**Kick-off: robot tool quick changer, robot half**

Our customer rents small robots to moulding shops and packers. Its units change hands every few weeks, are set up by people who have never seen them, and come back with torn cables and tools forced on crooked. It needs a changer that lets the robot drop one tool and pick up the next by itself. This project covers the half on the robot. The tool half will be designed later, to the coupling face that you define.

**What it must do**
- Carry 10 kg, with 29 N m of bending and 34 N m of twist at the coupling face.
- Work on shop air of 0.39 to 0.85 MPa, and keep hold of the tool if the air fails.
- Pass six air lines, which close by themselves when the tool is off. Each should flow as much as an M5 fitting.
- Pass nine signals, up to 30 V and 1 A each.
- Put a tool back within 0.05 mm, and accept it one way round only.
- Survive 50 changes a day for five years, in oil mist, at 5 to 50 °C.
- Take a hand leaning on the cable's plug with 150 N.

**What it must fit**
- Robot flange to ISO 9409-1-40-4-M6: four M6 threads on a 40 mm circle, a 25 H7 recess, and a 6 H7 dowel hole on the same circle.
- The arm's hoses are 4 mm tube, and the customer stocks M5 fittings. The signal cable ends in a nine-way D-sub socket with 4-40 screws.
- At most 32 mm from robot flange to coupling face, nothing beyond 65 mm from the wrist axis (plugs and hoses apart), and at most 0.5 kg.

We plan 2,000 a year. Larger sizes with the same nine signals will follow, so share what can be shared. This is a middle-priced product: cost matters, but not at the price of a dropped tool. Processes and suppliers are open.

**Design reasoning**

**What the lock has to pull**

Bending tips the tool about the rim of the coupling face, 27.45 mm from the axis: 29 N m / 0.02745 m = 1,056 N. The payload adds 98 N. Six air recesses of 6.8 mm push the halves apart with 6 × 36.3 mm² × 0.39 MPa = 85 N. The lock must pull about 1,240 N at the lowest pressure.

**Decisions**

1. **Air clamps; a spring guards and helps.** A spring that clamps alone would make air failure simple. It would have to push about 340 N, which takes wire of some 3 mm; five such coils close to 15 mm, and the height limit leaves 4 mm over this layout. So air drives the piston both ways, and a lighter spring (80 N clamped, 111 N unlocked) hides inside stem and cover. With only 40 N clamped, the lock would pull 1,140 N on weak air, 100 N too little.

2. **The flange's bolts set the cylinder.** The four M6 holes stand on a 40 mm circle. A 30 mm bore leaves 1.7 mm of wall to them along most of its length; 32 mm would leave 0.7 mm. A 25 mm bore would pull only about 970 N. At 0.39 MPa the 30 mm bore gives 276 N; with the spring, less about 20 N of seal drag, 336 N.

3. **Three balls and a shallow cam multiply the force.** The stem is a cam that pushes three 8 mm balls out under a ring in the tool half, whose face I set at 50° to the axis. With a 7° cam and friction of 0.1 at cam, ring and ball seats, the cam pushes the balls out with 336 / tan 12.7° = 1,491 N, and the pull is (1,491 − 0.1 × (1,300 + 336)) × tan 44.3° = 1,300 N. A 10° cam would give 1,030 N, too little.
   - A 37° entry slope throws the balls out. It jams only above a friction of tan((90 − 37)/2) = 0.50, so dry balls still move.
   - A level piece, 1 mm long, follows it. A ball pressed inward there cannot drive the cam back, so the tool stays on without air.
   - On a plain cone, each ball's 1,030 N at 0.85 MPa would press with over 5,000 MPa and dent it. A round track of R4.2 under the R4 ball brings that to an estimated 2,650 MPa.
   - Tracks need aligning, so a 2.5 mm pin in the piston runs in a 2.6 mm hole in the cylinder's roof.

4. **An odd number of balls.** Each ball seat ends in a sphere, so its mouth, 7.4 to 7.8 mm wide, keeps the ball in. Such a seat can only be cut from the far side of the boss. With three balls the far hole falls between two seats, and a pressed plug closes it. With four it would be another ball's seat.

5. **Body, cylinder and boss in one piece.** A separate boss would need screws, but only about 1 mm is left between the boss and the bolts' counterbores. The body is 16MnCr5 steel, 55.5 mm across, with only the boss case hardened for the balls. Aluminium would save mass, but the balls would crush it.

6. **Pins locate, and refuse a wrong tool.** Two 5 mm pins stand 24 and 20 mm from the axis, on opposite sides. A tool turned by half a turn misses them by 4 mm. Twist puts 34 / 0.044 = 773 N on each. At 2.3 mm of lever that is 773 × 2.3 / 12.2 = 146 MPa, low for hardened steel. The boss enters 4.5 mm before the pins, so it takes the rough docking.

7. **Six valves in the coupling face.** A 5 mm stainless ball closes each line against a rubber seat, helped by the supply pressure. The tool's nipple lifts it 1.2 mm. Two 3 mm feeds flank the spring, so a ball on its stop blocks neither.

8. **Signals in a block of their own.** Bolts, pins and valves fill the coupling face, and a torn connector should not cost a body. A plastic block therefore hangs on the side by two M3 screws, and the larger sizes can share it and its moulds. Nine gold-plated pads stand in a small board soldered straight to the D-sub, so there are no loose wires. The jack posts screw into loose steel plates, not into plastic.

**How each piece is made, at 2,000 a year**

- Body: turned from bar, drilled and milled, boss case hardened, ground, nickel plated.
- Cam piston: turned in 16MnCr5, slots milled, case hardened, ground.
- Cover: turned in 6061-T6, hard anodised; it carries the 25 mm spigot.
- Locating pins, flange dowel and plugs: turned in 420 stainless, hardened, ground.
- Valve rings, pads and foot bushes: turned brass.
- Valve seats: nitrile, moulded into their rings.
- Block's base and lid: PBT-GF30, moulded round bushes and pads, with draft on the walls.
- Nut plates: sawn and tapped steel. Springs: coiled, the lock spring also shot-peened. Signal board: FR4, two layers.
- Bought: balls, O-rings, screws, guide pin, D-sub, jack posts, and two M5 push-in elbows for the lock's own air.

**Assembly**

1. Press in the three plugs.
2. From the coupling face, load valve springs and balls, then press in the rings with their seats. Press in the pins, and the dowel from the rear.
3. Put the greased lock balls into their seats from inside the bore.
4. Push in the piston with its guide pin and seals, from the rear. Add spring and cover, with four M2.5 screws.
5. Solder D-sub, board and pads, close the block, and fit the jack posts.
6. Screw the block on from the rear, then fit the elbows.

The robot's 5/2 valve feeds the elbows and should keep the lock side under pressure when power fails. For service, the changer comes off the robot; cover and signal block then unscrew, and the piston slides out. The valve rings are pressed in with sealant, so a worn valve is a bench repair.

**Check against the brief**

- 10 kg and 29 N m: to be tested. I calculate 1,300 N against 1,240 N at 0.39 MPa, with a friction of 0.1 at cam, ring and ball seats. A friction of 0.11 throughout would leave only 1,200 N, and on weak air the tool could then lift at one edge. So greasing matters, and the pull must be measured at 0.39 MPa before release. To hold at 0.11, the lock spring needs about 12 N more.
- 34 N m: met in the pins, 146 MPa, and at the flange, where friction at each M6 screw must carry 34 / 0.02 / 4 = 425 N; one of class 8.8, tightened to 9 kN, gives 900 N at a friction of 0.1. The outer pin has only 1.24 mm of body to the rim; that press fit is to be tested.
- Unlocking at 0.39 MPa: met, 197 N against about 131 N of spring and drag; at a friction of 0.1 (5.7°) the 7° track does not wedge.
- Air failure: met; the tool stays on, but may loosen by 0.15 / tan 50° = 0.13 mm, or by 0.33 mm if wear has moved the clamping point to the end of its range.
- Six self-closing lines: met. Flow: to be tested; I estimate 3.1 mm² of effective area, about that of an M5 fitting.
- Nine signals at 1 A: to be tested for heating. At 30 V: not shown; the pads stand 1.15 mm apart, but the board's tracks aren't in the model, and their gaps must be worked out.
- Return within 0.05 mm: met when new; 5 g6 pins in 5 H7 bushes leave at most 0.024 mm. The other 0.026 mm is for wear, to be checked in the life test.
- One way round: met.
- 50 changes a day for five years: to be tested. Ball tracks at 2,650 MPa are the likely limit; the lock spring, whose wire sees about 1,200 MPa on the inside of its coils when unlocked, goes through the same test.
- Oil mist, 5 to 50 °C: met by nitrile seals (good for about −30 to 100 °C) and coated, brass or stainless outer metal; the cam's tip and the lock balls are plain steel and rely on grease.
- 150 N on the plug: to be tested. With the hand at the connector's mouth, the M3 screws see about 660 N each, and bear 2,900 N in class 8.8; the plastic foot sees about 65 MPa, plus 2 MPa per millimetre further out. PBT-GF30 breaks at about 130 MPa, so the foot must be worked out for the customer's plug, and deepened if need be.
- Robot flange and cable: met, by a 25 h7 spigot, a 6 g6 dowel and four 6.6 mm holes on the 40 mm circle, and a nine-way plug with 4-40 posts. Hoses: met if the lower elbow is turned towards the arm; turned sideways, as drawn, it gets in the way of the M5 fittings beside it.
- Height: met, 28 of 32 mm. Reach from the axis: met, 58.4 of 65 mm, at the jack posts.
- Mass: met by estimate, 0.4 of 0.5 kg.
- Sharing with larger sizes: met by the signal block.
- Cost: open, as nothing is costed; it needs quotes for 2,000 a year before release.

One need is missed: nothing reports that the lock has closed. A signal through the contacts can show that a tool is docked, but not that it is clamped, and a tool lifted unclamped can fall on someone. Before release the changer needs a switch that tells a clamped piston from one that is open or has run past, and the robot must not lift without its signal. The model lacks this switch. Its place has to be worked out, since it must sense the piston inside a steel body already full of bolts, valves and airways. So does its switching point: the clamped piston stands 6.2 mm from the open one but only 2 mm from one that has run past, and wear eats into those 2 mm. It also needs a wire of its own, as all nine ways of the D-sub go to the tool.

design.py (build123d, millimetres) builds the pieces and their assembly, and ends with product, the parts list, where each made piece names the folder of its shop programs. Its other words: bodies: what moves as one, the first standing still; joins: how the copies of a body hold; joints: a tree, each at 0 in the pose drawn; after: joints that move first; holds_by: the pair that keeps a setting, or hand, or load; stops: copies that meet at the end of a range; followers: pushed along until they touch; springs: their two ends; cables: drawn only; order: each copy with the way it comes from, and how far; show: about six seconds of the product at work; stands: false if it is held, hung or bolted down; mounted: what a wall, door or bench holds; pushed: stays until it is moved on; part_of: the larger machine; carries: the load of its use; yearly: how many are made in a year; spec: the ratings, loads, sizes and flows of such a product; drives: what moves each axis; tools: tool points with their payload; tolerances: datums, sizes and fits that matter, by piece. Part 1 of 2:

FILE: design.py
"""Pneumatic robot tool changer for 10 kg, robot half: a three-ball lock, six self-closing air lines, nine signals.

Z runs from the robot's flange to the tool, and the signal block lies at -X."""

from math import cos, radians, sin, sqrt, tan

from build123d import *


PITCH = {2.5: 0.45, 3: 0.5, 5: 0.8}
EDGE = 0.3
LEAD_IN = 0.5
RUNNING = 0.05
COATED_PLAY = 0.1  # nickel and hard anodising take half of it
SEAL_LEAD, SEAL_LEAD_ANGLE = 0.6, 25  # where a seal is pushed in
PRESS_LEAD_ANGLE = 12

# Body; heights count from its rear face
BODY_D, BODY_H = 55.5, 25
BOSS_D = 27 - RUNNING  # 27 f7 once it is plated
BOSS_H, BOSS_ROUND, BOSS_ROOT = 11.5, 2, 0.4
BOSS_TOP = BODY_H + BOSS_H
STEM_D = 16
BARREL_D, BARREL_DEPTH = 30, 15.5
MOUTH_D, MOUTH_DEPTH = 30.5, 3.9  # the piston's seal passes the lock airway unsqueezed
ROOF_RECESS_D, ROOF_RECESS = 27, 0.3  # lets unlock air at a piston that lies on its stop
NOTCH_ANGLE, NOTCH_R, NOTCH_W, NOTCH_DEPTH = -32, 26, 3, 4.5
FLAT_X, LEDGE_Z = -20, 14.5  # the recess for the signal block's foot
FOOT_SCREW, FOOT_SCREW_L, FOOT_SCREW_X, FOOT_SCREW_Y = 3, 8, -24.1, 8
TAP_RELIEF_D, TAP_RELIEF_DEPTH = 3.4, 4
FOOT_SCREWS = [(FOOT_SCREW_X, side * FOOT_SCREW_Y) for side in (1, -1)]

# Robot face: ISO 9409-1-40-4-M6
BOLT_R, BOLT_ANGLES = 20, (45, 135, 225, 315)
BOLT_HOLE_D, BOLT_SINK_D, BOLT_SINK_DEPTH = 6.6, 11, 8.5
SPIGOT_D, SPIGOT_H = 24.98, 3.5  # 25 h7
DOWEL_D, DOWEL_H = 6, 6.4  # it clocks the changer; the four screws carry the twist by friction
DOWEL_SHANK_D = 4  # stepped down, so that its press fit has 2.75 of wall to the cylinder

# Locating pins: at two radii, so that a tool docks one way round only
PIN_XS = (24, -20)
PIN_D, PIN_H, PIN_LAND, PIN_TAPER, PIN_TIP = 5, 7, 2, 16, 1
PIN_PLAY = 0.01  # the land is 5 g6, for one round and one slotted 5 H7 bush in the tool half
PIN_LEAD = 0.7  # it clears the unreamed end of the pin's hole

# The dowel is pressed in as far as its shoulder, and the locating pins to the floor of their holes
SHANK_L, SHANK_PRESS, SHANK_ROOT, SHANK_HOLE_DEPTH = 7, 0.02, 0.4, 7.5

# Ball lock. Each seat is cut from the far side of the boss, through a hole that a domed plug then closes
BALL_ANGLES = (0, 120, 240)
BALL_D, BALL_Z, BALL_OUT = 8, BODY_H + 5.5, 11.5
SEAT_D, SEAT_END, BALL_SHAKE = 8.1, 11.8, 0.42  # the seat ends in a sphere, so its mouth is narrower than the ball
DOME_SEAT_D = 8.6  # the ball mill's shank passes inside the plug's shoulder
DOME_R = 7
DOME_SHOULDER_R, DOME_L, DOME_PRESS = 9, 4.4, 0.03  # the crown lies just inside the boss
STROKE, OVER_TRAVEL = 6.2, 2  # from the clamped tool back to unlocked, and on to the front stop

# Cam: each slot opens steeply at the tip and goes on as the entry slope; a round track then holds the ball, and clamps it
CAM_TOP, CAM_CHAMFER = BOSS_TOP - 0.5, 0.7
SLOT_W, SLOT_ROUND, SLOT_TIP_R, SLOT_TIP_ANGLE = 8.2, 1, 4.2, 55
ENTRY_ANGLE, HOLD_R, HOLD_L, CLAMP_ANGLE, TRACK_D = 37, 7.35, 1, 7, 8.4

# Piston, in one piece with the cam
PISTON_H, PISTON_LAND, STEM_ROOT = 4.3, 0.8, 0.4
PISTON_CORD, PISTON_GROOVE_D, PISTON_GROOVE_W = 2, 26.5, 2.5
STEM_CORD, STEM_GROOVE_D, STEM_GROOVE_W, STEM_GROOVE_Z = 1.5, 13.5, 2, 14.1
SPRING_POCKET_D, PISTON_POCKET_DEPTH = 11.5, 11
PISTON_GROOVE_Z = PISTON_H - PISTON_LAND - PISTON_GROOVE_W / 2
PISTON_Z = BARREL_DEPTH - OVER_TRAVEL - PISTON_H
CAM_D, CAM_L = STEM_D - RUNNING, CAM_TOP - PISTON_Z
PISTON_D = BARREL_D - COATED_PLAY

# A pin in the piston runs in the barrel's roof, and keeps the slots in line with the balls
GUIDE_AT, GUIDE_D, GUIDE_L = (0, -10.8), 2.5, 14
GUIDE_SEAT_D, GUIDE_SEAT_DEPTH, GUIDE_HOLE_D, GUIDE_HOLE_DEPTH = 2.48, 3.4, 2.6, 11

# Rear cover
COVER_D, COVER_T = 55.3, 3
PILOT_H, STOP_D, SPRING_FLOOR_Z = 2.5, 19, -4
COVER_CORD, COVER_GROOVE_D, COVER_GROOVE_W, COVER_GROOVE_Z = 1, 28.9, 1.4, 1.2
COVER_SCREW, COVER_SCREW_L, COVER_THREAD_DEPTH = 2.5, 8, 6.2
COVER_SCREW_R, COVER_SCREW_ANGLES = 24, (60, 120, 240, 300)
COVER_HOLE_D, COVER_HEAD_D, COVER_SINK_D, COVER_KEY, COVER_KEY_DEPTH = 2.9, 5.6, 5.8, 1.5, 1.1  # ISO 10642
PILOT_D, STOP_H = MOUTH_D - COATED_PLAY, PISTON_Z - STROKE
LOCK_SPRING = {"wire": 1.4, "outer": 11, "active_coils": 9, "free_length": 40.5,
               "fitted_length": PISTON_Z + PISTON_POCKET_DEPTH - SPRING_FLOOR_Z}  # 80 N locked, 111 N unlocked

# Air ports: M5 x 0.8, with nothing in them down to the end of the thread
PORT, PORT_SPOT_D, PORT_FACE_R = 5, 8, 27.4
USER_PORT_Z, LOCK_PORT_Z, UNLOCK_PORT_Z = 7.5, 4.4, 17.4
DRIVE_PORTS = ((-90, LOCK_PORT_Z), (90, UNLOCK_PORT_Z))
PORT_DEPTH, PORT_CORE_DEPTH = 5, 7
AIRWAY_D, LOCK_AIRWAY_DROP = 1.5, 1.3  # lock air comes in behind the withdrawn piston's seal
RISER_D, RISER_R = 2.5, 11.5  # unlock air comes down through the barrel's roof
AIRWAYS = ((LOCK_AIRWAY_DROP, PORT_FACE_R - BARREL_D / 2), (0, PORT_FACE_R - RISER_R))  # under the port's axis, deep

# Check valves, loaded from the coupling face: spring, ball, and a pressed-in ring with the rubber seat bonded in it
VALVE_R, VALVE_ANGLES = 22, (108, 72, 18, -18, -72, -108)
RECESS_MOUTH_D, RECESS_D, RECESS_DEPTH = 7.5, 6.8, 1.5
LIP_D, LIP_MOUTH_D, LIP_T = 4.4, 5.2, 0.7
VALVE_BALL_D, VALVE_SEAT_BORE = 5, 3.4  # 3.4 of the ball shows in its seat, and it can't pass the lip
VALVE_SEAT_T, VALVE_SEAT_ROUND, VALVE_SEAT_SQUEEZE = 1, 0.4, 0.1
RING_L, RING_BORE, RING_NOSE_D, RING_NOSE_L, RING_PRESS = 3.5, 5.7, 6.6, 0.5, 0.04
VALVE_BORE_D, VALVE_POCKET_D, VALVE_LIFT = 6, 3.6, 1.2
FEED_D, FEED_OFFSET = 3, 1.75  # two feeds rise from the port and flank the spring, so a ball on its stop shuts nothing
VALVE_SPRING = {"wire": 0.3, "outer": 3.4, "active_coils": 5, "free_length": 7.5, "fitted_length": 4.5}  # 1.4 N
RING_Z = BODY_H - RECESS_DEPTH
VALVE_BALL_Z = round(RING_Z - LIP_T - VALVE_SEAT_T + VALVE_SEAT_ROUND
                     - sqrt((VALVE_BALL_D / 2 + VALVE_SEAT_ROUND - VALVE_SEAT_SQUEEZE) ** 2 - (VALVE_SEAT_BORE / 2 + VALVE_SEAT_ROUND) ** 2), 2)
VALVE_STOP_Z = round(VALVE_BALL_Z - VALVE_LIFT - sqrt(VALVE_BALL_D**2 - VALVE_POCKET_D**2) / 2, 2)
VALVE_SPRING_Z = round(VALVE_BALL_Z - sqrt(VALVE_BALL_D**2 - (VALVE_SPRING["outer"] - 2 * VALVE_SPRING["wire"]) ** 2) / 2 - VALVE_SPRING["fitted_length"], 2)

# Signal block; x counts from its D-sub face, z from its underside
BLOCK_X, BLOCK_L, BLOCK_W, BLOCK_ROUND = -50, 21.4, 30.6, 2.5
BASE_H, FOOT_H, LID_H, DRAFT = 9.6, 7, 4.4, 1
BLOCK_Z, BASE_L = LEDGE_Z - FOOT_H, FLAT_X - BLOCK_X
LID_SCREW_XS, LID_SCREW_Y = (8.2, 17.4), 12.6
LID_SCREWS = [(x, side * LID_SCREW_Y) for x in LID_SCREW_XS for side in (1, -1)]
LID_SCREW, LID_SCREW_L, LID_MOUTH_D, LID_MOUTH_DEPTH = 1.6, 10, 2.1, 0.4
LID_SCREW_PITCH, LID_PILOT_D, BASE_HOLE_D = 0.67, 1.35, 1.9  # the pilot is 0.85 d, for glass-filled plastic
RELIEF_W, RELIEF_H, RELIEF_DEPTH = 5.5, 3.8, 5.3
GATE_X, GATE_DIMPLE_D, GATE_DIMPLE_DEPTH, GATE_D = 6.4, 2.8, 0.4, 0.9
WALL, CORNER, POCKET_ROUND, ROOM_W = 1.8, 0.6, 1, 16.4
BAY_L, BAY_W, TONGUE_T, TONGUE_H, MOULD_PLAY = 4, 27, 1.5, 1.5, 0.1
BAY_X = sum(LID_SCREW_XS) / 2
FOOT_T, FOOT_POCKET_L, FOOT_RIB_Y = 3, 8.3, 3
BUSH_D, BUSH_WAIST_D, BUSH_WAIST_L, BUSH_BORE = 6, 4.6, 1.6, 3.3
WINDOW_L, WINDOW_W, WINDOW_Z, SILL_W, SILL_Z = 4.4, 19.8, 0.85, 18, 4.4
NUT_W, NUT_H, NUT_T, NUT_Y = 4.5, 10, 2.5, 12.15
LID_T, END_WALL, LID_BAY_L, PAD_RIB_W, PAD_RIB_H = 2, 1.6, 3.9, 9.6, 0.8

# Contact pads 1 to 5 and 6 to 9
PAD_D, PAD_PITCH, PAD_ROW_XS = 2.4, 3.55, (12.5, 17.5)
PAD_L, PAD_HEAD, PAD_WAIST_D, PAD_TAIL_D, PAD_TIP = 9.3, 0.8, 1.6, 1, 0.2
WAYS = [(row, (count - 1) / 2 - k) for row, count in enumerate((5, 4)) for k in range(count)]
PADS = [(PAD_ROW_XS[row], step * PAD_PITCH) for row, step in WAYS]

# D-sub plug DE-9 to IEC 60807-3, with jack posts 4-40 UNC
DSUB_Z, DSUB_FLANGE_W, DSUB_FLANGE_H, DSUB_FLANGE_T, DSUB_SHEET = 6.3, 30.8, 12.5, 0.8, 0.4
DSUB_MOUTH_W, DSUB_MOUTH_H, DSUB_MOUTH_L, DSUB_ROUND, DSUB_SLANT = 16.9, 8.4, 5.9, 2.4, 10
DSUB_BACK_W, DSUB_BACK_H, DSUB_BACK_L, DSUB_CUP_END = 19.3, 10.7, 3.6, 6.6
DSUB_PITCH, DSUB_ROWS, DSUB_PIN_D, DSUB_PIN_L, DSUB_CUP_D = 2.77, 2.84, 1, 5.8, 1.6
DSUB_PINS = [(-step * DSUB_PITCH, (0.5 - row) * DSUB_ROWS) for row, step in WAYS]
DIMPLE_PITCH, DIMPLE_W, DIMPLE_L, DIMPLE_DEPTH, DIMPLE_AT = 3.8, 1.8, 2.8, 0.25, 4.2
POST_SPAN, POST_AF, POST_L, POST_STUD_L = 25, 4.75, 5.6, 4.7
POST_THREAD, POST_PITCH, POST_HOLE_D = 2.85, 0.635, 3.1

# Signal board: its edge lies between the D-sub's two rows of cups, and the pads' tails stand in its holes
BOARD_L, BOARD_W, BOARD_T, BOARD_ROUND, BOARD_HOLE_D = 15.5, 18, 1.2, 1, 1.25
BOARD_X, BOARD_Z = DSUB_BACK_L, DSUB_Z - BOARD_T / 2
BOARD_HOLES = [(x - BOARD_X, y) for x, y in PADS]
PAD_SHANK_L = BASE_H + LID_H - BOARD_Z - BOARD_T

# Push-in elbows, M5 to 4 mm tube; z counts from the gasket outward
GASKET_D, GASKET_T = 7.8, 0.5
STUD_THREAD_L, STUD_BORE, STUD_AF, STUD_COLLAR_H, STUD_HEX_TOP, STUD_H = 3.5, 2.5, 7, 1, 5.9, 6.9
SWIVEL_D, SWIVEL_L, ELBOW_BORE = 4.4, 1.4, 2.3
ELBOW_Z, ELBOW_D, ELBOW_RING_D, ELBOW_RING_T = 10.2, 6.4, 7.2, 0.8
SOCKET_STEPS = ((8.6, 4, 8), (9.2, 8, 14))  # diameter, from, to
SOCKET_CROWN, EJECTOR_D, EJECTOR_DEPTH = 0.2, 1.5, 0.15
TUBE_D, BUTTON_D, BUTTON_T, BUTTON_GAP = 4, 8.6, 1.4, 0.5
SLEEVE_D, SLEEVE_L, BARB_D, BARB_L = 6, 4, 6.8, 1
STUD_TURNS, ELBOW_TURNS = (-15, 15), (168, -5)

REAR = SPIGOT_H + COVER_T  # the body's rear face above the floor
UP = (Align.CENTER, Align.CENTER, Align.MIN)
DOWN = (Align.CENTER, Align.CENTER, Align.MAX)
FROM_X = (Align.MIN, Align.CENTER)


def slope(angle):
    return tan(radians(angle))


def polar(r, angle):
    return r * cos(radians(angle)), r * sin(radians(angle))


def radial(angle, r, z):
    """A plane at radius r and height z that looks outward; its x is level."""
    return Plane((*polar(r, angle), z), x_dir=(*polar(1, angle + 90), 0), z_dir=(*polar(1, angle), 0))


def rims(part, d, *heights):
    """The circular edges of diameter d at these heights."""
    return [e for e in part.edges().filter_by(GeomType.CIRCLE)
            if abs(2 * e.radius - d) < 1e-3 and any(abs(e.arc_center.Z - z) < 1e-3 for z in heights)]


def core_depth(size, thread_depth):
    """A tap drill goes two pitches deeper than its thread."""
    return thread_depth + 2 * PITCH[size]


def slot_floors():
    """The two planes of a slot's floor, each as a point (radius, height on the piston) and its angle from the axis."""
    clamp_top = track_bend()[1] - TRACK_D / 2 * slope(CLAMP_ANGLE / 2)
    return [((SLOT_TIP_R, CAM_L), SLOT_TIP_ANGLE), ((HOLD_R, clamp_top + HOLD_L), ENTRY_ANGLE)]


def track_bend():
    """Where the axis of a ball's track turns from holding to clamping: radius, and height on the piston."""
    out, up = polar((TRACK_D - BALL_D) / 2, CLAMP_ANGLE)
    r = HOLD_R + TRACK_D / 2
    return r, BALL_Z - PISTON_Z + up + (BALL_OUT + out - r) / slope(CLAMP_ANGLE)


def d_outline(width, height, inset=0.0):
    """The D of a D-sub, wide side up."""
    corner = DSUB_ROUND - inset
    sharp = width - 2 * inset + 2 * corner * (1 / slope(45 - DSUB_SLANT / 2) - 1)
    with BuildSketch() as outline:
        Trapezoid(sharp, height - 2 * inset, 90 - DSUB_SLANT, rotation=180)
        fillet(outline.vertices(), corner)
    return outline.sketch


BOLTS = [polar(BOLT_R, a) for a in BOLT_ANGLES]
VALVES = [polar(VALVE_R, a) for a in VALVE_ANGLES]
FEEDS = [(x + dx, y + dy) for (x, y), a in zip(VALVES, VALVE_ANGLES) for dx, dy in (polar(FEED_OFFSET, a + 90), polar(FEED_OFFSET, a - 90))]
COVER_SCREWS = [polar(COVER_SCREW_R, a) for a in COVER_SCREW_ANGLES]
PINS = [(x, 0) for x in PIN_XS]
DOWEL_AT, RISER_AT = (BOLT_R, 0), (0, RISER_R)
BUSHES = [Pos(x - BLOCK_X, y, FOOT_H) for x, y in FOOT_SCREWS]
POST_HOLES = [Plane((0, side * POST_SPAN / 2, DSUB_Z), z_dir=(-1, 0, 0)).location for side in (-1, 1)]
NUTS = [Plane((END_WALL, side * NUT_Y, DSUB_Z), x_dir=(0, side, 0), z_dir=(1, 0, 0)).location for side in (-1, 1)]
SEAL_FLARE = SEAL_LEAD * slope(SEAL_LEAD_ANGLE)
SEAL_LEADS = ((MOUTH_D, SEAL_FLARE, 0), (BARREL_D, (MOUTH_D - BARREL_D) / 2, MOUTH_DEPTH), (STEM_D, SEAL_FLARE, BARREL_DEPTH + ROOF_RECESS))


def make_body():
    face = Plane.XY.offset(BODY_H)
    user_ports = [radial(a, PORT_FACE_R, USER_PORT_Z) for a in VALVE_ANGLES]
    drive_ports = [radial(a, PORT_FACE_R, z) for a, z in DRIVE_PORTS]
    with BuildPart() as body:
        Cylinder(BODY_D / 2, BODY_H, align=UP)
        Cylinder(BOSS_D / 2, BOSS_TOP, align=UP, rotation=(0, 0, 30))
        chamfer(rims(body, BODY_D, 0, BODY_H), EDGE)
        fillet(rims(body, BOSS_D, BOSS_TOP), BOSS_ROUND)
        fillet(rims(body, BOSS_D, BODY_H), BOSS_ROOT)
        # the cylinder: mouth, barrel and stem bore, each with a lead-in for its seal
        Cylinder(STEM_D / 2, BOSS_TOP, align=UP, rotation=(0, 0, 30), mode=Mode.SUBTRACT)
        for d, depth in ((MOUTH_D, MOUTH_DEPTH), (BARREL_D, BARREL_DEPTH), (ROOF_RECESS_D, BARREL_DEPTH + ROOF_RECESS)):
            Hole(d / 2, depth)
        for d, flare, z in SEAL_LEADS:
            with Locations((0, 0, z)):
                Cone(d / 2 + flare, d / 2, SEAL_LEAD, align=UP, mode=Mode.SUBTRACT)
        chamfer(rims(body, STEM_D, BOSS_TOP), LEAD_IN)
        with Locations((*GUIDE_AT, BARREL_DEPTH + ROOF_RECESS)):
            Cylinder(GUIDE_HOLE_D / 2, GUIDE_HOLE_DEPTH - ROOF_RECESS, align=UP, mode=Mode.SUBTRACT)
        chamfer(rims(body, GUIDE_HOLE_D, BARREL_DEPTH + ROOF_RECESS), EDGE)
        # ball seats, and the stepped seats of their plugs
        for angle in BALL_ANGLES:
            seat = radial(angle, SEAT_END, BALL_Z)
            with BuildSketch(Plane(seat.origin, x_dir=seat.z_dir, z_dir=(0, 0, 1))):
                Circle(SEAT_D / 2)
                Rectangle(BOSS_D, SEAT_D, align=(Align.MAX, Align.CENTER))
                split(bisect_by=Plane.XZ)
            revolve(axis=Axis(seat.origin, seat.z_dir), mode=Mode.SUBTRACT)
            with Locations(radial(angle + 180, DOME_SHOULDER_R, BALL_Z)):
                Cylinder(DOME_SEAT_D / 2, BOSS_D / 2, align=UP, mode=Mode.SUBTRACT)
        # recess for the signal block, and the notch in the rim
        with Locations((FLAT_X, 0, 0)):
            Box(BODY_D, BODY_D, LEDGE_Z, align=(Align.MAX, Align.CENTER, Align.MIN), mode=Mode.SUBTRACT)
        for width, depth, taper in ((NOTCH_W, NOTCH_DEPTH, 0), (NOTCH_W + 2 * EDGE, 2 * EDGE, 45)):
            with BuildSketch(face):
                SlotCenterPoint(polar(BODY_D / 2, NOTCH_ANGLE), polar(NOTCH_R, NOTCH_ANGLE), width)
            extrude(amount=-depth, taper=taper, mode=Mode.SUBTRACT)
        # holes in the coupling face
        with Locations(face):
            with Locations(*BOLTS):
                CounterSinkHole(BOLT_SINK_D / 2, BOLT_SINK_D / 2 + EDGE, BOLT_SINK_DEPTH, 90)
                with Locations((0, 0, -BOLT_SINK_DEPTH)):
                    CounterSinkHole(BOLT_HOLE_D / 2, BOLT_HOLE_D / 2 + EDGE, BODY_H, 90)
            with Locations(*VALVES):
                CounterSinkHole(RECESS_D / 2, RECESS_MOUTH_D / 2, RECESS_DEPTH + RING_L, 90)
                Hole(VALVE_BORE_D / 2, BODY_H - VALVE_STOP_Z)
                Hole(VALVE_POCKET_D / 2, BODY_H - VALVE_SPRING_Z)
            with Locations(*FEEDS):
                Hole(FEED_D / 2, BODY_H - USER_PORT_Z)
            with Locations(*PINS):
                CounterSinkHole(PIN_D / 2, PIN_D / 2 + EDGE, SHANK_HOLE_DEPTH, 90)
            with Locations(*FOOT_SCREWS):
                CounterSinkHole(TAP_RELIEF_D / 2, TAP_RELIEF_D / 2 + EDGE, TAP_RELIEF_DEPTH, 90)
                Hole(FOOT_SCREW / 2, BODY_H)
        # holes in the rear face
        with Locations(DOWEL_AT):
            Hole(DOWEL_SHANK_D / 2, SHANK_HOLE_DEPTH)
        chamfer(rims(body, DOWEL_SHANK_D, 0), SHANK_ROOT)
        with Locations(*COVER_SCREWS):
            Hole(COVER_SCREW / 2, COVER_THREAD_DEPTH)
            Hole((COVER_SCREW - PITCH[COVER_SCREW]) / 2, core_depth(COVER_SCREW, COVER_THREAD_DEPTH))
        # air ports
        with Locations(*user_ports, *drive_ports):
            Cylinder(PORT_SPOT_D / 2, PORT_DEPTH, align=UP, mode=Mode.SUBTRACT)
            CounterSinkHole(PORT / 2, PORT / 2 + EDGE, PORT_DEPTH, 90)
            Hole((PORT - PITCH[PORT]) / 2, PORT_CORE_DEPTH)
        for port, (drop, depth) in zip(drive_ports, AIRWAYS):
            with Locations(Pos(0, 0, -drop) * port.location):
                Hole(AIRWAY_D / 2, depth)
        with Locations(RISER_AT):
            Hole(RISER_D / 2, UNLOCK_PORT_Z + RISER_D / 2)
    return body.part


def make_cover():
    """z = 0 is the face that lies on the body."""
    with BuildPart() as cover:
        Cylinder(COVER_D / 2, COVER_T, align=DOWN)
        Cylinder(SPIGOT_D / 2, REAR, align=DOWN)
        Cylinder(PILOT_D / 2, PILOT_H, align=UP)
        Cylinder(STOP_D / 2, STOP_H, align=UP)
        chamfer(rims(cover, COVER_D, 0, -COVER_T) + rims(cover, PILOT_D, PILOT_H), EDGE)
        chamfer(rims(cover, SPIGOT_D, -REAR), LEAD_IN)
        with BuildSketch(Plane.XY.offset(COVER_GROOVE_Z)):
            Circle(MOUTH_D / 2)
            Circle(COVER_GROOVE_D / 2, mode=Mode.SUBTRACT)
        extrude(amount=COVER_GROOVE_W / 2, both=True, mode=Mode.SUBTRACT)
        with Locations((0, 0, STOP_H)):
            Hole(SPRING_POCKET_D / 2, STOP_H - SPRING_FLOOR_Z)
        chamfer(rims(cover, SPRING_POCKET_D, STOP_H), LEAD_IN)
        split(bisect_by=Plane.YZ.offset(FLAT_X))
        with Locations(*BOLTS):
            Hole(BOLT_HOLE_D / 2)
        # reamed to fit the dowel, so that the cover alone sets its distance from the spigot
        with Locations(DOWEL_AT):
            Hole(DOWEL_D / 2)
        with Locations(*[Plane((x, y, -COVER_T), z_dir=(0, 0, -1)) for x, y in COVER_SCREWS]):
            CounterSinkHole(COVER_HOLE_D / 2, COVER_SINK_D / 2, COVER_T, 90)
    return cover.part


def ball_way():
    """What is cut from the cam for one ball: the slot's two slopes, and the track."""
    bend_r, bend_z = track_bend()
    with BuildPart() as way:
        with Locations((bend_r, 0, bend_z)):
            Cylinder(TRACK_D / 2, CAM_L)
            Cylinder(TRACK_D / 2, CAM_L, rotation=(0, -CLAMP_ANGLE, 0), mode=Mode.INTERSECT)
        for (r, z), angle in slot_floors():
            # the slot's section, square to its floor
            with BuildSketch(Plane((r, 0, z), x_dir=(0, 1, 0), z_dir=(-sin(radians(angle)), 0, cos(radians(angle))))):
                RectangleRounded(SLOT_W, SLOT_W, SLOT_ROUND, align=(Align.CENTER, Align.MAX))
            extrude(amount=SLOT_W, both=True)
    return way.part


def make_cam_piston():
    """z = 0 is the piston's rear face. Both of its seals lie behind the slots, so neither runs over their edges."""
    way = ball_way()
    with BuildPart() as piston:
        Cylinder(PISTON_D / 2, PISTON_H, align=UP)
        Cylinder(CAM_D / 2, CAM_L, align=UP, rotation=(0, 0, 60))
        chamfer(rims(piston, PISTON_D, 0, PISTON_H), EDGE)
        chamfer(rims(piston, CAM_D, CAM_L), CAM_CHAMFER)
        fillet(rims(piston, CAM_D, PISTON_H), STEM_ROOT)
        for d, width, z in ((PISTON_GROOVE_D, PISTON_GROOVE_W, PISTON_GROOVE_Z), (STEM_GROOVE_D, STEM_GROOVE_W, STEM_GROOVE_Z)):
            with BuildSketch(Plane.XY.offset(z)):
                Circle(BARREL_D / 2)
                Circle(d / 2, mode=Mode.SUBTRACT)
            extrude(amount=width / 2, both=True, mode=Mode.SUBTRACT)
        with Locations(*[Rot(0, 0, a) for a in BALL_ANGLES]):
            add(way, mode=Mode.SUBTRACT)
        Hole(SPRING_POCKET_D / 2, PISTON_POCKET_DEPTH)
        chamfer(rims(piston, SPRING_POCKET_D, 0), LEAD_IN)
        with Locations((*GUIDE_AT, PISTON_H)):
            CounterSinkHole(GUIDE_SEAT_D / 2, GUIDE_D / 2 + EDGE, GUIDE_SEAT_DEPTH, 118)
    return piston.part


def make_locating_pin():
    """z = 0 is the coupling face. Only the shank is oversize."""
    shank, land, end = (PIN_D + SHANK_PRESS) / 2, (PIN_D - PIN_PLAY) / 2, -SHANK_HOLE_DEPTH
    with BuildPart() as pin:
        with BuildSketch(Plane.XZ) as half:
            Polygon((0, end), (shank, end), (shank, -EDGE), (land, -EDGE), (land, PIN_LAND),
                    (land - (PIN_H - PIN_LAND) * slope(PIN_TAPER), PIN_H), (0, PIN_H), align=None)
            fillet(half.vertices().group_by(Axis.Y)[-1].sort_by(Axis.X)[-1], PIN_TIP)
        revolve(axis=Axis.Z)
        chamfer(rims(pin, 2 * shank, end), PIN_LEAD)
    return pin.part


def make_dowel():
    """z = 0 is its shoulder, on the body's rear face. The head is 6 g6, for the 6 H7 hole of ISO 9409-1-40-4-M6."""
    shank_d, head_d = DOWEL_SHANK_D + SHANK_PRESS, DOWEL_D - PIN_PLAY
    with BuildPart() as dowel:
        Cylinder(head_d / 2, DOWEL_H, align=DOWN)
        Cylinder(shank_d / 2, SHANK_L, align=UP)
        fillet(rims(dowel, shank_d, 0), SHANK_ROOT)
        chamfer(rims(dowel, shank_d, SHANK_L) + rims(dowel, head_d, -DOWEL_H), LEAD_IN)
    return dowel.part


def make_domed_plug():
    """A cupped punch presses it home, until z = 0 lies on the shoulder of its seat."""
    r = (DOME_SEAT_D + DOME_PRESS) / 2
    rim = (r, DOME_L - DOME_R + sqrt(DOME_R**2 - r**2))
    with BuildPart() as plug:
        with BuildSketch(Plane.XZ):
            with BuildLine():
                Polyline((0, DOME_L), (0, 0), (r - LEAD_IN * slope(PRESS_LEAD_ANGLE), 0), (r, LEAD_IN), rim)
                RadiusArc((0, DOME_L), rim, DOME_R)
            make_face()
        revolve(axis=Axis.Z)
    return plug.part


def make_seat_ring():
    """z = 0 is the floor of a valve's recess. Its nose stops on the bore's shoulder, and its lip backs the seat."""
    r, nose = (RECESS_D + RING_PRESS) / 2, RING_NOSE_D / 2
    with BuildPart() as ring:
        with BuildSketch(Plane.XZ):
            Polygon((0, 0), (0, -RING_L), (nose, -RING_L), (nose, RING_NOSE_L - RING_L), (r, RING_NOSE_L + EDGE - RING_L), (r, 0), align=None)
        revolve(axis=Axis.Z)
        CounterSinkHole(LIP_D / 2, LIP_MOUTH_D / 2, RING_L, 90)
        with Locations((0, 0, -RING_L)):
            Hole(RING_BORE / 2, RING_L - LIP_T)
    return ring.part


def make_valve_seat():
    """Nitrile of 90 Shore A, vulcanised to the lip and bore of its ring; z = 0 lies under the lip."""
    with BuildPart() as seat:
        Cylinder(RING_BORE / 2, VALVE_SEAT_T, align=DOWN)
        Hole(VALVE_SEAT_BORE / 2)
        fillet(rims(seat, VALVE_SEAT_BORE, -VALVE_SEAT_T), VALVE_SEAT_ROUND)
    return seat.part


def coil(spring):
    with BuildPart() as tube:
        with BuildSketch():
            Circle(spring["outer"] / 2)
            Circle(spring["outer"] / 2 - spring["wire"], mode=Mode.SUBTRACT)
        extrude(amount=spring["fitted_length"])
    return tube.part


def make_lock_spring():
    return coil(LOCK_SPRING)


def make_valve_spring():
    return coil(VALVE_SPRING)


def base_outside():
    """The module base before it is hollowed; it is widest at the top of its foot."""
    with BuildPart() as outside:
        with BuildSketch(Plane.XY.offset(FOOT_H)):
            Rectangle(BASE_L, BLOCK_W, align=FROM_X)
        extrude(amount=-FOOT_H, taper=DRAFT)
        with BuildSketch(Plane.XY.offset(FOOT_H)) as rim:
            Rectangle(BLOCK_L, BLOCK_W, align=FROM_X)
            fillet(rim.vertices().group_by(Axis.X)[-1], BLOCK_ROUND)
        extrude(amount=BASE_H - FOOT_H, taper=DRAFT)
    return outside.part


def cored(length, width, depth, corner):
    """A moulded pocket that rises from z = 0, with draft and a rounded floor."""
    with BuildPart() as pocket:
        with BuildSketch():
            RectangleRounded(length, width, corner)
        extrude(amount=depth, taper=DRAFT)
        fillet(pocket.edges().group_by(Axis.Z)[-1], CORNER)
    return pocket.part


def nut_slot(depth):
    """The slot of a nut plate, rising from z = 0, behind the end wall."""
    with BuildPart() as slot:
        with BuildSketch():
            with Locations((END_WALL - MOULD_PLAY / 2, 0)):
                Rectangle(NUT_T + 2 * MOULD_PLAY, NUT_W + 2 * MOULD_PLAY, align=FROM_X)
        extrude(amount=depth, taper=DRAFT / 2)
    return slot.part


def base_rooms():
    """What is open to the top: the board's room and the well under it, the D-sub's window, the nut plates' slots and the bay of the lid's tongues."""
    board_room = cored(2 * (BLOCK_L - WALL), WINDOW_W, BASE_H - SILL_Z, POCKET_ROUND)
    well = cored(BLOCK_L - 2 * (WALL + CORNER), ROOM_W, BASE_H - WALL, POCKET_ROUND)
    window = cored(2 * WINDOW_L, SILL_W, BASE_H - WINDOW_Z, POCKET_ROUND)
    slot = nut_slot(BASE_H - DSUB_Z + NUT_H / 2)
    bay = cored(BAY_L, BAY_W, BASE_H - RELIEF_H - WALL, CORNER + MOULD_PLAY)
    with BuildPart() as rooms:
        for x, y, pocket in ((0, 0, board_room), (BLOCK_L / 2, 0, well), (0, 0, window), (0, NUT_Y, slot), (0, -NUT_Y, slot), (BAY_X, 0, bay)):
            with Locations(Pos(x, y, BASE_H) * Rot(180, 0, 0)):
                add(pocket)
    return rooms.part


def bush_outside():
    """From z = 0 down. The plastic keys into its waist."""
    collar = (FOOT_T - BUSH_WAIST_L) / 2
    with BuildPart() as outside:
        Cylinder(BUSH_WAIST_D / 2, FOOT_T, align=DOWN)
        with Locations((0, 0, 0), (0, 0, collar - FOOT_T)):
            Cylinder(BUSH_D / 2, collar, align=DOWN)
    return outside.part


def make_foot_bush():
    """Carries a module screw's preload through the plastic foot."""
    outside = bush_outside()
    with BuildPart() as bush:
        add(outside)
        Hole(BUSH_BORE / 2)
    return bush.part


def make_module_base():
    """Moulded round two foot bushes."""
    outside, rooms, bush = base_outside(), base_rooms(), bush_outside()
    relief = cored(RELIEF_W, 2 * RELIEF_DEPTH, RELIEF_H, WALL)
    ribs = ((WALL - BLOCK_W) / 2, -FOOT_RIB_Y, FOOT_RIB_Y, (BLOCK_W - WALL) / 2)
    foot_pockets = [Pos(BASE_L, (a + b) / 2) * cored(2 * FOOT_POCKET_L, b - a - WALL, FOOT_H - FOOT_T, POCKET_ROUND) for a, b in zip(ribs, ribs[1:])]
    with BuildPart() as base:
        add(outside)
        add(rooms, mode=Mode.SUBTRACT)
        # reliefs for the heads of the lid's screws
        with Locations(*[(x, side * BLOCK_W / 2) for x in LID_SCREW_XS for side in (1, -1)]):
            add(relief, mode=Mode.SUBTRACT)
        # the foot is cored out between its ribs
        add(foot_pockets, mode=Mode.SUBTRACT)
        with BuildSketch(Plane.XY.offset(RELIEF_H)):
            with Locations(*LID_SCREWS):
                Circle(BASE_HOLE_D / 2)
        extrude(amount=BASE_H, taper=DRAFT / 2, mode=Mode.SUBTRACT)
        with Locations(*BUSHES):
            add(bush, mode=Mode.SUBTRACT)
        with Locations(*POST_HOLES):
            Hole(POST_HOLE_D / 2, END_WALL + NUT_T / 2)
    return base.part


def make_nut_plate():
    """Stands loose behind the end walls of base and lid, so a jack post clamps both walls against the D-sub's flange."""
    with BuildPart() as nut:
        Box(NUT_W, NUT_H, NUT_T, align=UP)
        with Locations((POST_SPAN / 2 - NUT_Y, 0)):
            Hole(POST_THREAD / 2)
    return nut.part


def make_signal_board():
    with BuildPart() as board:
        with BuildSketch():
            RectangleRounded(BOARD_L, BOARD_W, BOARD_ROUND, align=FROM_X)
            with Locations(*BOARD_HOLES):
                Circle(BOARD_HOLE_D / 2, mode=Mode.SUBTRACT)
        extrude(amount=BOARD_T)
    return board.part


def make_contact_pad():
    """z = 0 is the contact face. The plastic keys into its waist, and the board lies on the shoulder of its tail."""
    with BuildPart() as pad:
        Cylinder(PAD_TAIL_D / 2, PAD_L, align=DOWN)
        chamfer(rims(pad, PAD_TAIL_D, -PAD_L), PAD_TIP)
        Cylinder(PAD_WAIST_D / 2, PAD_SHANK_L, align=DOWN)
        with Locations((0, 0, 0), (0, 0, PAD_HEAD - LID_T - PAD_RIB_H)):
            Cylinder(PAD_D / 2, PAD_HEAD, align=DOWN)
    return pad.part


def lid_outside():
    with BuildPart() as outside:
        with BuildSketch() as rim:
            Rectangle(BLOCK_L, BLOCK_W, align=FROM_X)
            fillet(rim.vertices().group_by(Axis.X)[-1], BLOCK_ROUND)
        extrude(amount=LID_H, taper=DRAFT)
        fillet(outside.edges().group_by(Axis.Z)[-1], EDGE)
    return outside.part


def make_contact_block():
    """The signal block's lid, moulded round the nine pads; z = 0 lies on the base."""
    outside, pad = lid_outside(), make_contact_pad()
    room = cored(2 * (BLOCK_L - WALL), WINDOW_W, LID_H - LID_T, POCKET_ROUND)
    bay = cored(LID_BAY_L, BAY_W, LID_H - LID_T, POCKET_ROUND)
    slot = nut_slot(DSUB_Z + NUT_H / 2 + EDGE - BASE_H)
    between_tongues = cored(BAY_L, BAY_W - 2 * (TONGUE_T + EDGE), LID_H - LID_T - PAD_RIB_H, POCKET_ROUND)
    with BuildPart() as block:
        add(outside)
        add(room, mode=Mode.SUBTRACT)
        with Locations((END_WALL + LID_BAY_L / 2, 0)):
            add(bay, mode=Mode.SUBTRACT)
        with Locations((0, NUT_Y), (0, -NUT_Y)):
            add(slot, mode=Mode.SUBTRACT)
        with Locations((BAY_X, 0)):
            add(between_tongues, mode=Mode.SUBTRACT)
        with BuildSketch(Plane.XY.offset(LID_H - LID_T)):
            with Locations((sum(PAD_ROW_XS) / 2, 0)):
                Rectangle(PAD_RIB_W, WINDOW_W + WALL)
        extrude(amount=-PAD_RIB_H, taper=DRAFT)
        # two tongues locate it in the base
        with BuildSketch():
            with Locations(*[(BAY_X, side * ((BAY_W - TONGUE_T) / 2 - MOULD_PLAY)) for side in (1, -1)]):
                RectangleRounded(BAY_L - 2 * MOULD_PLAY, TONGUE_T, CORNER)
        extrude(amount=-TONGUE_H, taper=5 * DRAFT)
        with Locations(*[(x, y, LID_H) for x, y in LID_SCREWS]):
            CounterBoreHole(LID_PILOT_D / 2, LID_MOUTH_D / 2, LID_MOUTH_DEPTH)
        with Locations(*[(x, y, LID_H) for x, y in PADS]):
            add(pad, mode=Mode.SUBTRACT)
        # the gate's pip lies in a dimple
        with BuildSketch(Plane.XZ):
            with Locations((GATE_X, LID_H)):
                Polygon((GATE_D / 2, 0), (GATE_D / 2, -GATE_DIMPLE_DEPTH), (GATE_D, -GATE_DIMPLE_DEPTH), (GATE_DIMPLE_D / 2, 0), align=None)
        revolve(axis=Axis((GATE_X, 0, 0), (0, 0, 1)), mode=Mode.SUBTRACT)
    return block.part


# Bought parts


def make_dsub_shell():
    """z = 0 is the back of the flange, and the mouth opens to +z."""
    shroud, mouth = d_outline(DSUB_MOUTH_W, DSUB_MOUTH_H, -DSUB_SHEET), d_outline(DSUB_MOUTH_W, DSUB_MOUTH_H)
    back, back_room = d_outline(DSUB_BACK_W, DSUB_BACK_H), d_outline(DSUB_BACK_W, DSUB_BACK_H, DSUB_SHEET)
    with BuildPart() as shell:
        with BuildSketch():
            RectangleRounded(DSUB_FLANGE_W, DSUB_FLANGE_H, 1)
            with GridLocations(POST_SPAN, 0, 2, 1):
                Circle(POST_HOLE_D / 2, mode=Mode.SUBTRACT)
        extrude(amount=DSUB_FLANGE_T)
        extrude(shroud, DSUB_FLANGE_T + DSUB_MOUTH_L, dir=(0, 0, 1))
        fillet(shell.edges().group_by(Axis.Z)[-1], EDGE)
        extrude(back, DSUB_BACK_L, dir=(0, 0, -1))
        extrude(mouth, DSUB_FLANGE_T + DSUB_MOUTH_L, dir=(0, 0, 1), mode=Mode.SUBTRACT)
        extrude(back_room, DSUB_BACK_L, dir=(0, 0, -1), mode=Mode.SUBTRACT)
        # three earthing dimples are pressed into the shroud
        for level, mode in ((DSUB_MOUTH_H / 2, Mode.ADD), (DSUB_MOUTH_H / 2 + DSUB_SHEET, Mode.SUBTRACT)):
            with BuildSketch(Plane((0, level, DIMPLE_AT), x_dir=(1, 0, 0), z_dir=(0, -1, 0))):
                with GridLocations(DIMPLE_PITCH, 0, 3, 1):
                    RectangleRounded(DIMPLE_W, DIMPLE_L, CORNER)
            extrude(amount=DIMPLE_DEPTH, taper=40, mode=mode)
    return shell.part


def make_dsub_insulator():
    front, back = d_outline(DSUB_MOUTH_W, DSUB_MOUTH_H), d_outline(DSUB_BACK_W, DSUB_BACK_H, DSUB_SHEET)
    with BuildPart() as insulator:
        extrude(front, DSUB_FLANGE_T, dir=(0, 0, 1))
        extrude(back, DSUB_BACK_L, dir=(0, 0, -1))
        with Locations(*DSUB_PINS):
            Hole(DSUB_PIN_D / 2)
    return insulator.part


def make_dsub_pin():
    with BuildPart() as pin:
        with Locations((0, 0, -DSUB_BACK_L)):
            Cylinder(DSUB_PIN_D / 2, DSUB_BACK_L + DSUB_PIN_L, align=UP)
            Cylinder(DSUB_CUP_D / 2, DSUB_CUP_END - DSUB_BACK_L, align=DOWN)
        fillet(rims(pin, DSUB_PIN_D, DSUB_PIN_L), 0.4 * DSUB_PIN_D)
        with Locations((0, 0, -DSUB_CUP_END)):
            Hole(DSUB_PIN_D / 2, DSUB_CUP_D)
    return pin.part


def make_jack_post():
    with BuildPart() as post:
        Cylinder(POST_AF / sqrt(3), POST_L, align=UP)
        chamfer(post.edges().sort_by(Axis.Z)[-1], EDGE)
        with BuildSketch():
            RegularPolygon(POST_AF / 2, 6, major_radius=False)
        extrude(amount=POST_L, mode=Mode.INTERSECT)
        Cylinder(POST_THREAD / 2, POST_STUD_L, align=DOWN)
        with Locations((0, 0, POST_L)):
            Hole(POST_THREAD / 2, POST_STUD_L)
    return post.part


def make_elbow_stud():
    with BuildPart() as stud:
        with Locations((0, 0, STUD_COLLAR_H)):
            Cylinder(GASKET_D / 2, STUD_HEX_TOP - STUD_COLLAR_H, align=UP)
        chamfer(rims(stud, GASKET_D, STUD_COLLAR_H, STUD_HEX_TOP), EDGE)
        with BuildSketch():
            RegularPolygon(STUD_AF / 2, 6, major_radius=False)
        extrude(amount=STUD_H, mode=Mode.INTERSECT)
        Cylinder(STUD_AF / 2 - RUNNING, STUD_H, align=UP)
        Cylinder(SWIVEL_D / 2, STUD_H + SWIVEL_L, align=UP)
        Cylinder(PORT / 2, STUD_THREAD_L, align=DOWN)
        chamfer(rims(stud, PORT, -STUD_THREAD_L), LEAD_IN)
        Hole(STUD_BORE / 2)
    return stud.part


def make_elbow_body():
    """The origin is the corner; the stud lies below it, and the tube comes in along x."""
    neck, socket_start, socket_end = ELBOW_Z - STUD_H, SOCKET_STEPS[0][1], SOCKET_STEPS[-1][2]
    mitre = Plane((0, 0, 0), z_dir=(1, 0, 1))
    with BuildPart() as leg:
        with BuildSketch(Plane.YZ):
            Circle(ELBOW_D / 2)
        extrude(amount=socket_start)
        split(bisect_by=mitre)
    with BuildPart() as elbow:
        Cylinder(ELBOW_D / 2, neck, align=DOWN, rotation=(0, 0, 90))
        split(bisect_by=mitre, keep=Keep.BOTTOM)
        with BuildSketch():
            Circle(ELBOW_D / 2)
            split(bisect_by=Plane.YZ, keep=Keep.BOTTOM)
        revolve(axis=Axis.Y, revolution_arc=90)
        add(leg.part)
        # the socket: a plain step with an ejector mark on each side, then a crowned one
        for (d, start, end), crown in zip(SOCKET_STEPS, (0, SOCKET_CROWN)):
            with BuildSketch(Plane.XZ):
                with BuildLine():
                    Polyline((start, d / 2), (start, 0), (end, 0), (end, d / 2))
                    SagittaArc((start, d / 2), (end, d / 2), crown) if crown else Line((start, d / 2), (end, d / 2))
                make_face()
            revolve(axis=Axis.X)
            step = rims(elbow, d, 0)
            fillet(step if crown else min(step, key=lambda e: e.arc_center.X), EDGE)
        d, start, end = SOCKET_STEPS[0]
        with Locations(*[Plane(((start + end) / 2, side * d / 2, 0), z_dir=(0, side, 0)) for side in (1, -1)]):
            Hole(EJECTOR_D / 2, EJECTOR_DEPTH)
        with Locations((0, 0, -neck)):
            Cylinder(ELBOW_RING_D / 2, ELBOW_RING_T, align=UP)
            Hole(SWIVEL_D / 2, SWIVEL_L)
            Hole(STUD_BORE / 2, neck + STUD_BORE / 2)
        with Locations(Plane.YZ.offset(socket_end)):
            CounterBoreHole(TUBE_D / 2, SLEEVE_D / 2, SLEEVE_L, socket_end - ELBOW_D / 2)
            Hole(ELBOW_BORE / 2, socket_end)
        with Locations(Plane.YZ.offset(socket_end - SLEEVE_L)):
            Cylinder(BARB_D / 2, BARB_L + BUTTON_GAP, align=UP, mode=Mode.SUBTRACT)
    return elbow.part


def make_release_button():
    with BuildPart() as button:
        Cylinder(BUTTON_D / 2, BUTTON_T, align=UP)
        fillet(rims(button, BUTTON_D, BUTTON_T), EDGE)
        Cylinder(SLEEVE_D / 2, SLEEVE_L, align=DOWN)
        with Locations((0, 0, -SLEEVE_L)):
            Cylinder(BARB_D / 2, BARB_L, align=UP)
        with Locations((0, 0, BUTTON_T)):
            CounterSinkHole(TUBE_D / 2, TUBE_D / 2 + LEAD_IN, counter_sink_angle=90)
    return button.part


def make_elbow_gasket():
    with BuildPart() as gasket:
        Cylinder(GASKET_D / 2, GASKET_T, align=DOWN)
        Hole(PORT / 2)
    return gasket.part


def make_ball(d):
    with BuildPart() as ball:
        Sphere(d / 2)
    return ball.part


def make_o_ring(bore, cord):
    with BuildPart() as ring:
        Torus((bore + cord) / 2, cord / 2)
    return ring.part


def make_guide_pin():
    """ISO 2338."""
    with BuildPart() as pin:
        Cylinder(GUIDE_D / 2, GUIDE_L, align=UP)
        chamfer(rims(pin, GUIDE_D, 0, GUIDE_L), GUIDE_D / 10)
    return pin.part


def make_cap_screw(size, length):
    """ISO 4762."""
    head_d = 1.5 * size + 1
    with BuildPart() as screw:
        Cylinder(head_d / 2, size, align=UP)
        Cylinder(size / 2, length, align=DOWN)
        chamfer(rims(screw, head_d, size) + rims(screw, size, -length), size / 10)
        with BuildSketch(Plane.XY.offset(size)):
            RegularPolygon((size - 1) / 2, 6, major_radius=False)
        extrude(amount=-0.55 * size, mode=Mode.SUBTRACT)
    return screw.part


def make_cover_screw():
    """ISO 10642."""
    with BuildPart() as screw:
        Cone(COVER_SCREW / 2, COVER_HEAD_D / 2, (COVER_HEAD_D - COVER_SCREW) / 2, align=DOWN)
        Cylinder(COVER_SCREW / 2, COVER_SCREW_L, align=DOWN)
        chamfer(rims(screw, COVER_SCREW, -COVER_SCREW_L), COVER_SCREW / 10)
        with BuildSketch():
            RegularPolygon(COVER_KEY / 2, 6, major_radius=False)
        extrude(amount=-COVER_KEY_DEPTH, mode=Mode.SUBTRACT)
    return screw.part


def make_lid_screw():
    """Pan head with a cross recess, and a blunt end."""
    with BuildPart() as screw:
        Cylinder(LID_SCREW, 0.8 * LID_SCREW, align=UP)
        fillet(screw.edges().sort_by(Axis.Z)[-1], 0.4 * LID_SCREW)
        Cylinder(LID_SCREW / 2, LID_SCREW_L, align=DOWN)
        chamfer(rims(screw, LID_SCREW, -LID_SCREW_L), LID_SCREW / 10)
        with BuildSketch(screw.faces().sort_by(Axis.Z)[-1]):
            Rectangle(LID_SCREW, LID_SCREW / 4)
            Rectangle(LID_SCREW / 4, LID_SCREW)
        extrude(amount=-LID_SCREW / 2, mode=Mode.SUBTRACT)
    return screw.part

O_RINGS = {"Piston seal": (BARREL_D - 2 * PISTON_CORD, PISTON_CORD), "Stem seal": (STEM_D - 2 * STEM_CORD, STEM_CORD),
           "Cover seal": (MOUTH_D - 2 * COVER_CORD, COVER_CORD)}
ON_BODY = Pos(0, 0, REAR)
ON_PISTON = ON_BODY * Pos(0, 0, PISTON_Z)
ON_BLOCK = ON_BODY * Pos(BLOCK_X, 0, BLOCK_Z)
ON_DSUB = ON_BLOCK * radial(180, 0, DSUB_Z).location
ON_PORTS = [ON_BODY * radial(a, PORT_FACE_R + GASKET_T, z).location for a, z in DRIVE_PORTS]
ON_ELBOWS = [port * Pos(0, 0, ELBOW_Z) * Rot(0, 0, turn) for port, turn in zip(ON_PORTS, ELBOW_TURNS)]

if __name__ == "__main__":
    ring = {name: make_o_ring(*sizes) for name, sizes in O_RINGS.items()}
    pin, dome, lock_ball = make_locating_pin(), make_domed_plug(), make_ball(BALL_D)
    valve_ball, valve_spring, seat_ring, valve_seat = make_ball(VALVE_BALL_D), make_valve_spring(), make_seat_ring(), make_valve_seat()
    cover_screw, foot_screw, lid_screw = make_cover_screw(), make_cap_screw(FOOT_SCREW, FOOT_SCREW_L), make_lid_screw()
    pad, dsub_pin, post, nut, bush = make_contact_pad(), make_dsub_pin(), make_jack_post(), make_nut_plate(), make_foot_bush()
    gasket, stud, elbow, button = make_elbow_gasket(), make_elbow_stud(), make_elbow_body(), make_release_button()
    assembly = Compound(children=[
        ON_BODY * make_body(),  # Body-1
        ON_BODY * make_cover(),  # Cover-1
        ON_BODY * Pos(0, 0, COVER_GROOVE_Z) * ring["Cover seal"],  # Cover seal-1
        *[ON_BODY * Pos(x, y, (COVER_SINK_D - COVER_HEAD_D) / 2 - COVER_T) * Rot(180, 0, 0) * cover_screw for x, y in COVER_SCREWS],  # Cover screw
        ON_BODY * Pos(*DOWEL_AT, 0) * make_dowel(),  # Dowel-1
        *[ON_BODY * Pos(x, y, BODY_H) * pin for x, y in PINS],  # Locating pin
        ON_PISTON * make_cam_piston(),  # Cam piston-1
        ON_PISTON * Pos(*GUIDE_AT, PISTON_H - GUIDE_SEAT_DEPTH) * make_guide_pin(),  # Guide pin-1
        ON_PISTON * Pos(0, 0, PISTON_GROOVE_Z) * ring["Piston seal"],  # Piston seal-1
        ON_PISTON * Pos(0, 0, STEM_GROOVE_Z) * ring["Stem seal"],  # Stem seal-1
        ON_BODY * Pos(0, 0, SPRING_FLOOR_Z) * make_lock_spring(),  # Lock spring-1
        *[ON_BODY * Pos(*polar(BALL_OUT, a), BALL_Z) * lock_ball for a in BALL_ANGLES],  # Lock ball
        *[ON_BODY * radial(a + 180, DOME_SHOULDER_R, BALL_Z).location * dome for a in BALL_ANGLES],  # Domed plug
        *[ON_BODY * Pos(x, y, RING_Z) * seat_ring for x, y in VALVES],  # Seat ring
        *[ON_BODY * Pos(x, y, RING_Z - LIP_T) * valve_seat for x, y in VALVES],  # Valve seat
        *[ON_BODY * Pos(x, y, VALVE_BALL_Z) * valve_ball for x, y in VALVES],  # Valve ball
        *[ON_BODY * Pos(x, y, VALVE_SPRING_Z) * valve_spring for x, y in VALVES],  # Valve spring
        ON_BLOCK * make_module_base(),  # Module base-1
        *[ON_BLOCK * place * bush for place in BUSHES],  # Foot bush
        *[ON_BLOCK * place * nut for place in NUTS],  # Nut plate
        ON_BLOCK * Pos(0, 0, BASE_H) * make_contact_block(),  # Contact block-1
        *[ON_BLOCK * Pos(x, y, BASE_H + LID_H) * pad for x, y in PADS],  # Contact pad
        ON_BLOCK * Pos(BOARD_X, 0, BOARD_Z) * make_signal_board(),  # Signal board-1
        *[ON_BLOCK * Pos(x, y, RELIEF_H) * Rot(180, 0, 0) * lid_screw for x, y in LID_SCREWS],  # Block screw
        *[ON_BODY * Pos(x, y, LEDGE_Z - FOOT_T) * Rot(180, 0, 0) * foot_screw for x, y in FOOT_SCREWS],  # Module screw
        ON_DSUB * make_dsub_shell(),  # Connector shell-1
        ON_DSUB * make_dsub_insulator(),  # Connector insulator-1
        *[ON_DSUB * Pos(x, y, 0) * dsub_pin for x, y in DSUB_PINS],  # Connector pin
        *[ON_DSUB * Pos(side * POST_SPAN / 2, 0, DSUB_FLANGE_T) * post for side in (1, -1)],  # Jack post
        *[port * gasket for port in ON_PORTS],  # Elbow gasket
        *[port * Rot(0, 0, turn) * stud for port, turn in zip(ON_PORTS, STUD_TURNS)],  # Elbow stud
        *[corner * elbow for corner in ON_ELBOWS],  # Elbow body
        *[corner * Plane.YZ.offset(SOCKET_STEPS[-1][2] + BUTTON_GAP).location * button for corner in ON_ELBOWS],  # Release button
    ])


def copies(piece, count):
    return [f"{piece}-{n}" for n in range(1, count + 1)]


def point(place, x, y, z):
    return [round(v, 3) for v in (place * Pos(x, y, z)).position]


ELBOW = "push-in swivel elbow fitting, M5 to 4 mm tube, 10 bar"
DSUB = "D-sub connector DE-9 plug with solder cups, 3 A"
FRONT, BACK, OUTBOARD = [0, 0, 1], [0, 0, -1], [-1, 0, 0]
LOCK_BALLS = list(enumerate(BALL_ANGLES, 1))
USER_LINES = list(enumerate(VALVES, 1))
ELBOWS = [(n, name, [*polar(1, DRIVE_PORTS[n - 1][0]), 0]) for n, name in enumerate(("lock elbow", "unlock elbow"), 1)]
PAD_COPIES, PIN_COPIES = copies("Contact pad", len(WAYS)), copies("Connector pin", len(WAYS))
ENTRY_R, ENTRY_Z = slot_floors()[1][0]
BALL_IN = ENTRY_R + (PISTON_Z - STROKE + ENTRY_Z - BALL_Z) * slope(ENTRY_ANGLE) + BALL_D / 2 / cos(radians(ENTRY_ANGLE))
BALL_SINK = round(BALL_OUT - BALL_IN, 2)

product = {
    "name": "Robot tool quick changer, robot half",
    "yearly": 2000,
    "pieces": {
        "Body": {"folder": "body", "material": "case-hardening steel 16MnCr5", "finish": "nickel"},
        "Cover": {"folder": "cover", "material": "aluminium 6061-T6", "finish": "#55523c anodised aluminium"},
        "Cam piston": {"folder": "cam_piston", "material": "case-hardening steel 16MnCr5", "finish": "polished steel"},
        "Locating pin": {"folder": "locating_pin", "material": "stainless steel 420", "finish": "stainless steel"},
        "Dowel": {"folder": "dowel", "material": "stainless steel 420", "finish": "stainless steel"},
        "Domed plug": {"folder": "domed_plug", "material": "stainless steel 420", "finish": "#dfe3ea polished stainless steel"},
        "Seat ring": {"folder": "seat_ring", "material": "brass C360", "finish": "nickel"},
        "Valve seat": {"folder": "valve_seat", "material": "rubber NBR", "finish": "black rubber"},
        "Lock spring": {"folder": "lock_spring", "material": "spring steel", "finish": "blackened steel"},
        "Valve spring": {"folder": "valve_spring", "material": "stainless steel 304", "finish": "stainless steel"},
        "Module base": {"folder": "module_base", "material": "PBT-GF30", "finish": "#1c1d24 plastic"},
        "Contact block": {"folder": "contact_block", "material": "PBT-GF30", "finish": "#1c1d24 plastic"},
        "Contact pad": {"folder": "contact_pad", "material": "brass C360", "finish": "gold"},
        "Foot bush": {"folder": "foot_bush", "material": "brass C360", "finish": "brass"},
        "Nut plate": {"folder": "nut_plate", "material": "free-cutting steel 11SMnPb30", "finish": "zinc steel"},
        "Signal board": {"folder": "signal_board", "material": "FR4", "finish": "green plastic"},
        "Lock ball": {"bought": f"BALL {BALL_D}", "finish": "chrome", "material": "bearing steel 100Cr6"},
        "Valve ball": {"bought": f"BALL {VALVE_BALL_D}", "finish": "#dfe3ea polished stainless steel", "material": "stainless steel 420"},
        **{name: {"bought": f"ORING {bore:g}x{cord:g}", "material": "rubber NBR"} for name, (bore, cord) in O_RINGS.items()},
        "Cover screw": {"bought": f"ISO10642 M{COVER_SCREW}x{COVER_SCREW_L}"},
        "Module screw": {"bought": f"ISO4762 M{FOOT_SCREW}x{FOOT_SCREW_L}"},
        "Guide pin": {"bought": f"ISO2338 {GUIDE_D}x{GUIDE_L}"},
        "Block screw": {"bought": f"thread-forming pan head screw for plastics {LID_SCREW} x {LID_SCREW_L}", "finish": "zinc steel", "material": "steel", "grams": 0.2,
                        "threads": [{"male": True, "d": LID_SCREW, "pitch": -LID_SCREW_PITCH, "from": [0, 0, 0], "to": [0, 0, -LID_SCREW_L]}]},
        "Connector shell": {"bought": DSUB, "finish": "nickel", "material": "steel", "grams": 3},
        "Connector insulator": {"bought": DSUB, "finish": "black plastic", "material": "PBT-GF30", "grams": 1.1},
        "Connector pin": {"bought": DSUB, "finish": "gold", "material": "brass", "grams": 0.1},
        "Jack post": {"bought": "D-sub hexagon jack post 4-40 UNC", "finish": "nickel", "material": "brass", "grams": 0.8,
                      "threads": [{"male": True, "d": POST_THREAD, "pitch": POST_PITCH, "from": [0, 0, 0], "to": [0, 0, -POST_STUD_L]},
                                  {"male": False, "d": POST_THREAD, "pitch": POST_PITCH, "from": [0, 0, POST_L], "to": [0, 0, POST_L - POST_STUD_L]}]},
        "Elbow gasket": {"bought": "M5 fitting gasket", "finish": "black rubber", "material": "rubber NBR", "grams": 0.05},  # the rubber has a steel core
        "Elbow stud": {"bought": ELBOW, "finish": "brass", "material": "brass", "grams": 2.7,
                       "threads": [{"male": True, "d": PORT, "pitch": PITCH[PORT], "from": [0, 0, 0], "to": [0, 0, -STUD_THREAD_L]}]},
        "Elbow body": {"bought": ELBOW, "finish": "#e4e3de plastic", "material": "PBT", "grams": 1.6},
        "Release button": {"bought": ELBOW, "finish": "#d2d2c8 plastic", "material": "acetal (POM)", "grams": 0.2},
    },
    "bodies": {
        "frame": ["Body-1"],
        "piston": ["Cam piston-1", "Guide pin-1", "Piston seal-1", "Stem seal-1"],
        **{f"ball {n}": [f"Lock ball-{n}"] for n, _ in LOCK_BALLS},
        **{f"valve {n}": [f"Valve ball-{n}"] for n, _ in USER_LINES},
        **{name: [f"Elbow body-{n}", f"Release button-{n}"] for n, name, _ in ELBOWS},
    },
    # the cover screws, the module screws and the jack posts go in with medium thread locker, and the seat rings with anaerobic sealant
    "joins": [
        *[[copy, "Body-1", "press"] for copy in copies("Locating pin", 2) + copies("Domed plug", 3) + copies("Seat ring", len(VALVES)) + ["Dowel-1"]],
        ["Guide pin-1", "Cam piston-1", "press"],
        *[[f"Valve seat-{n}", f"Seat ring-{n}", "overmould"] for n, _ in USER_LINES],
        *[["Contact block-1", copy, "overmould"] for copy in PAD_COPIES],
        *[["Module base-1", copy, "overmould"] for copy in copies("Foot bush", len(BUSHES))],
        *[[copy, "Signal board-1", "solder"] for copy in PAD_COPIES + PIN_COPIES],
    ],
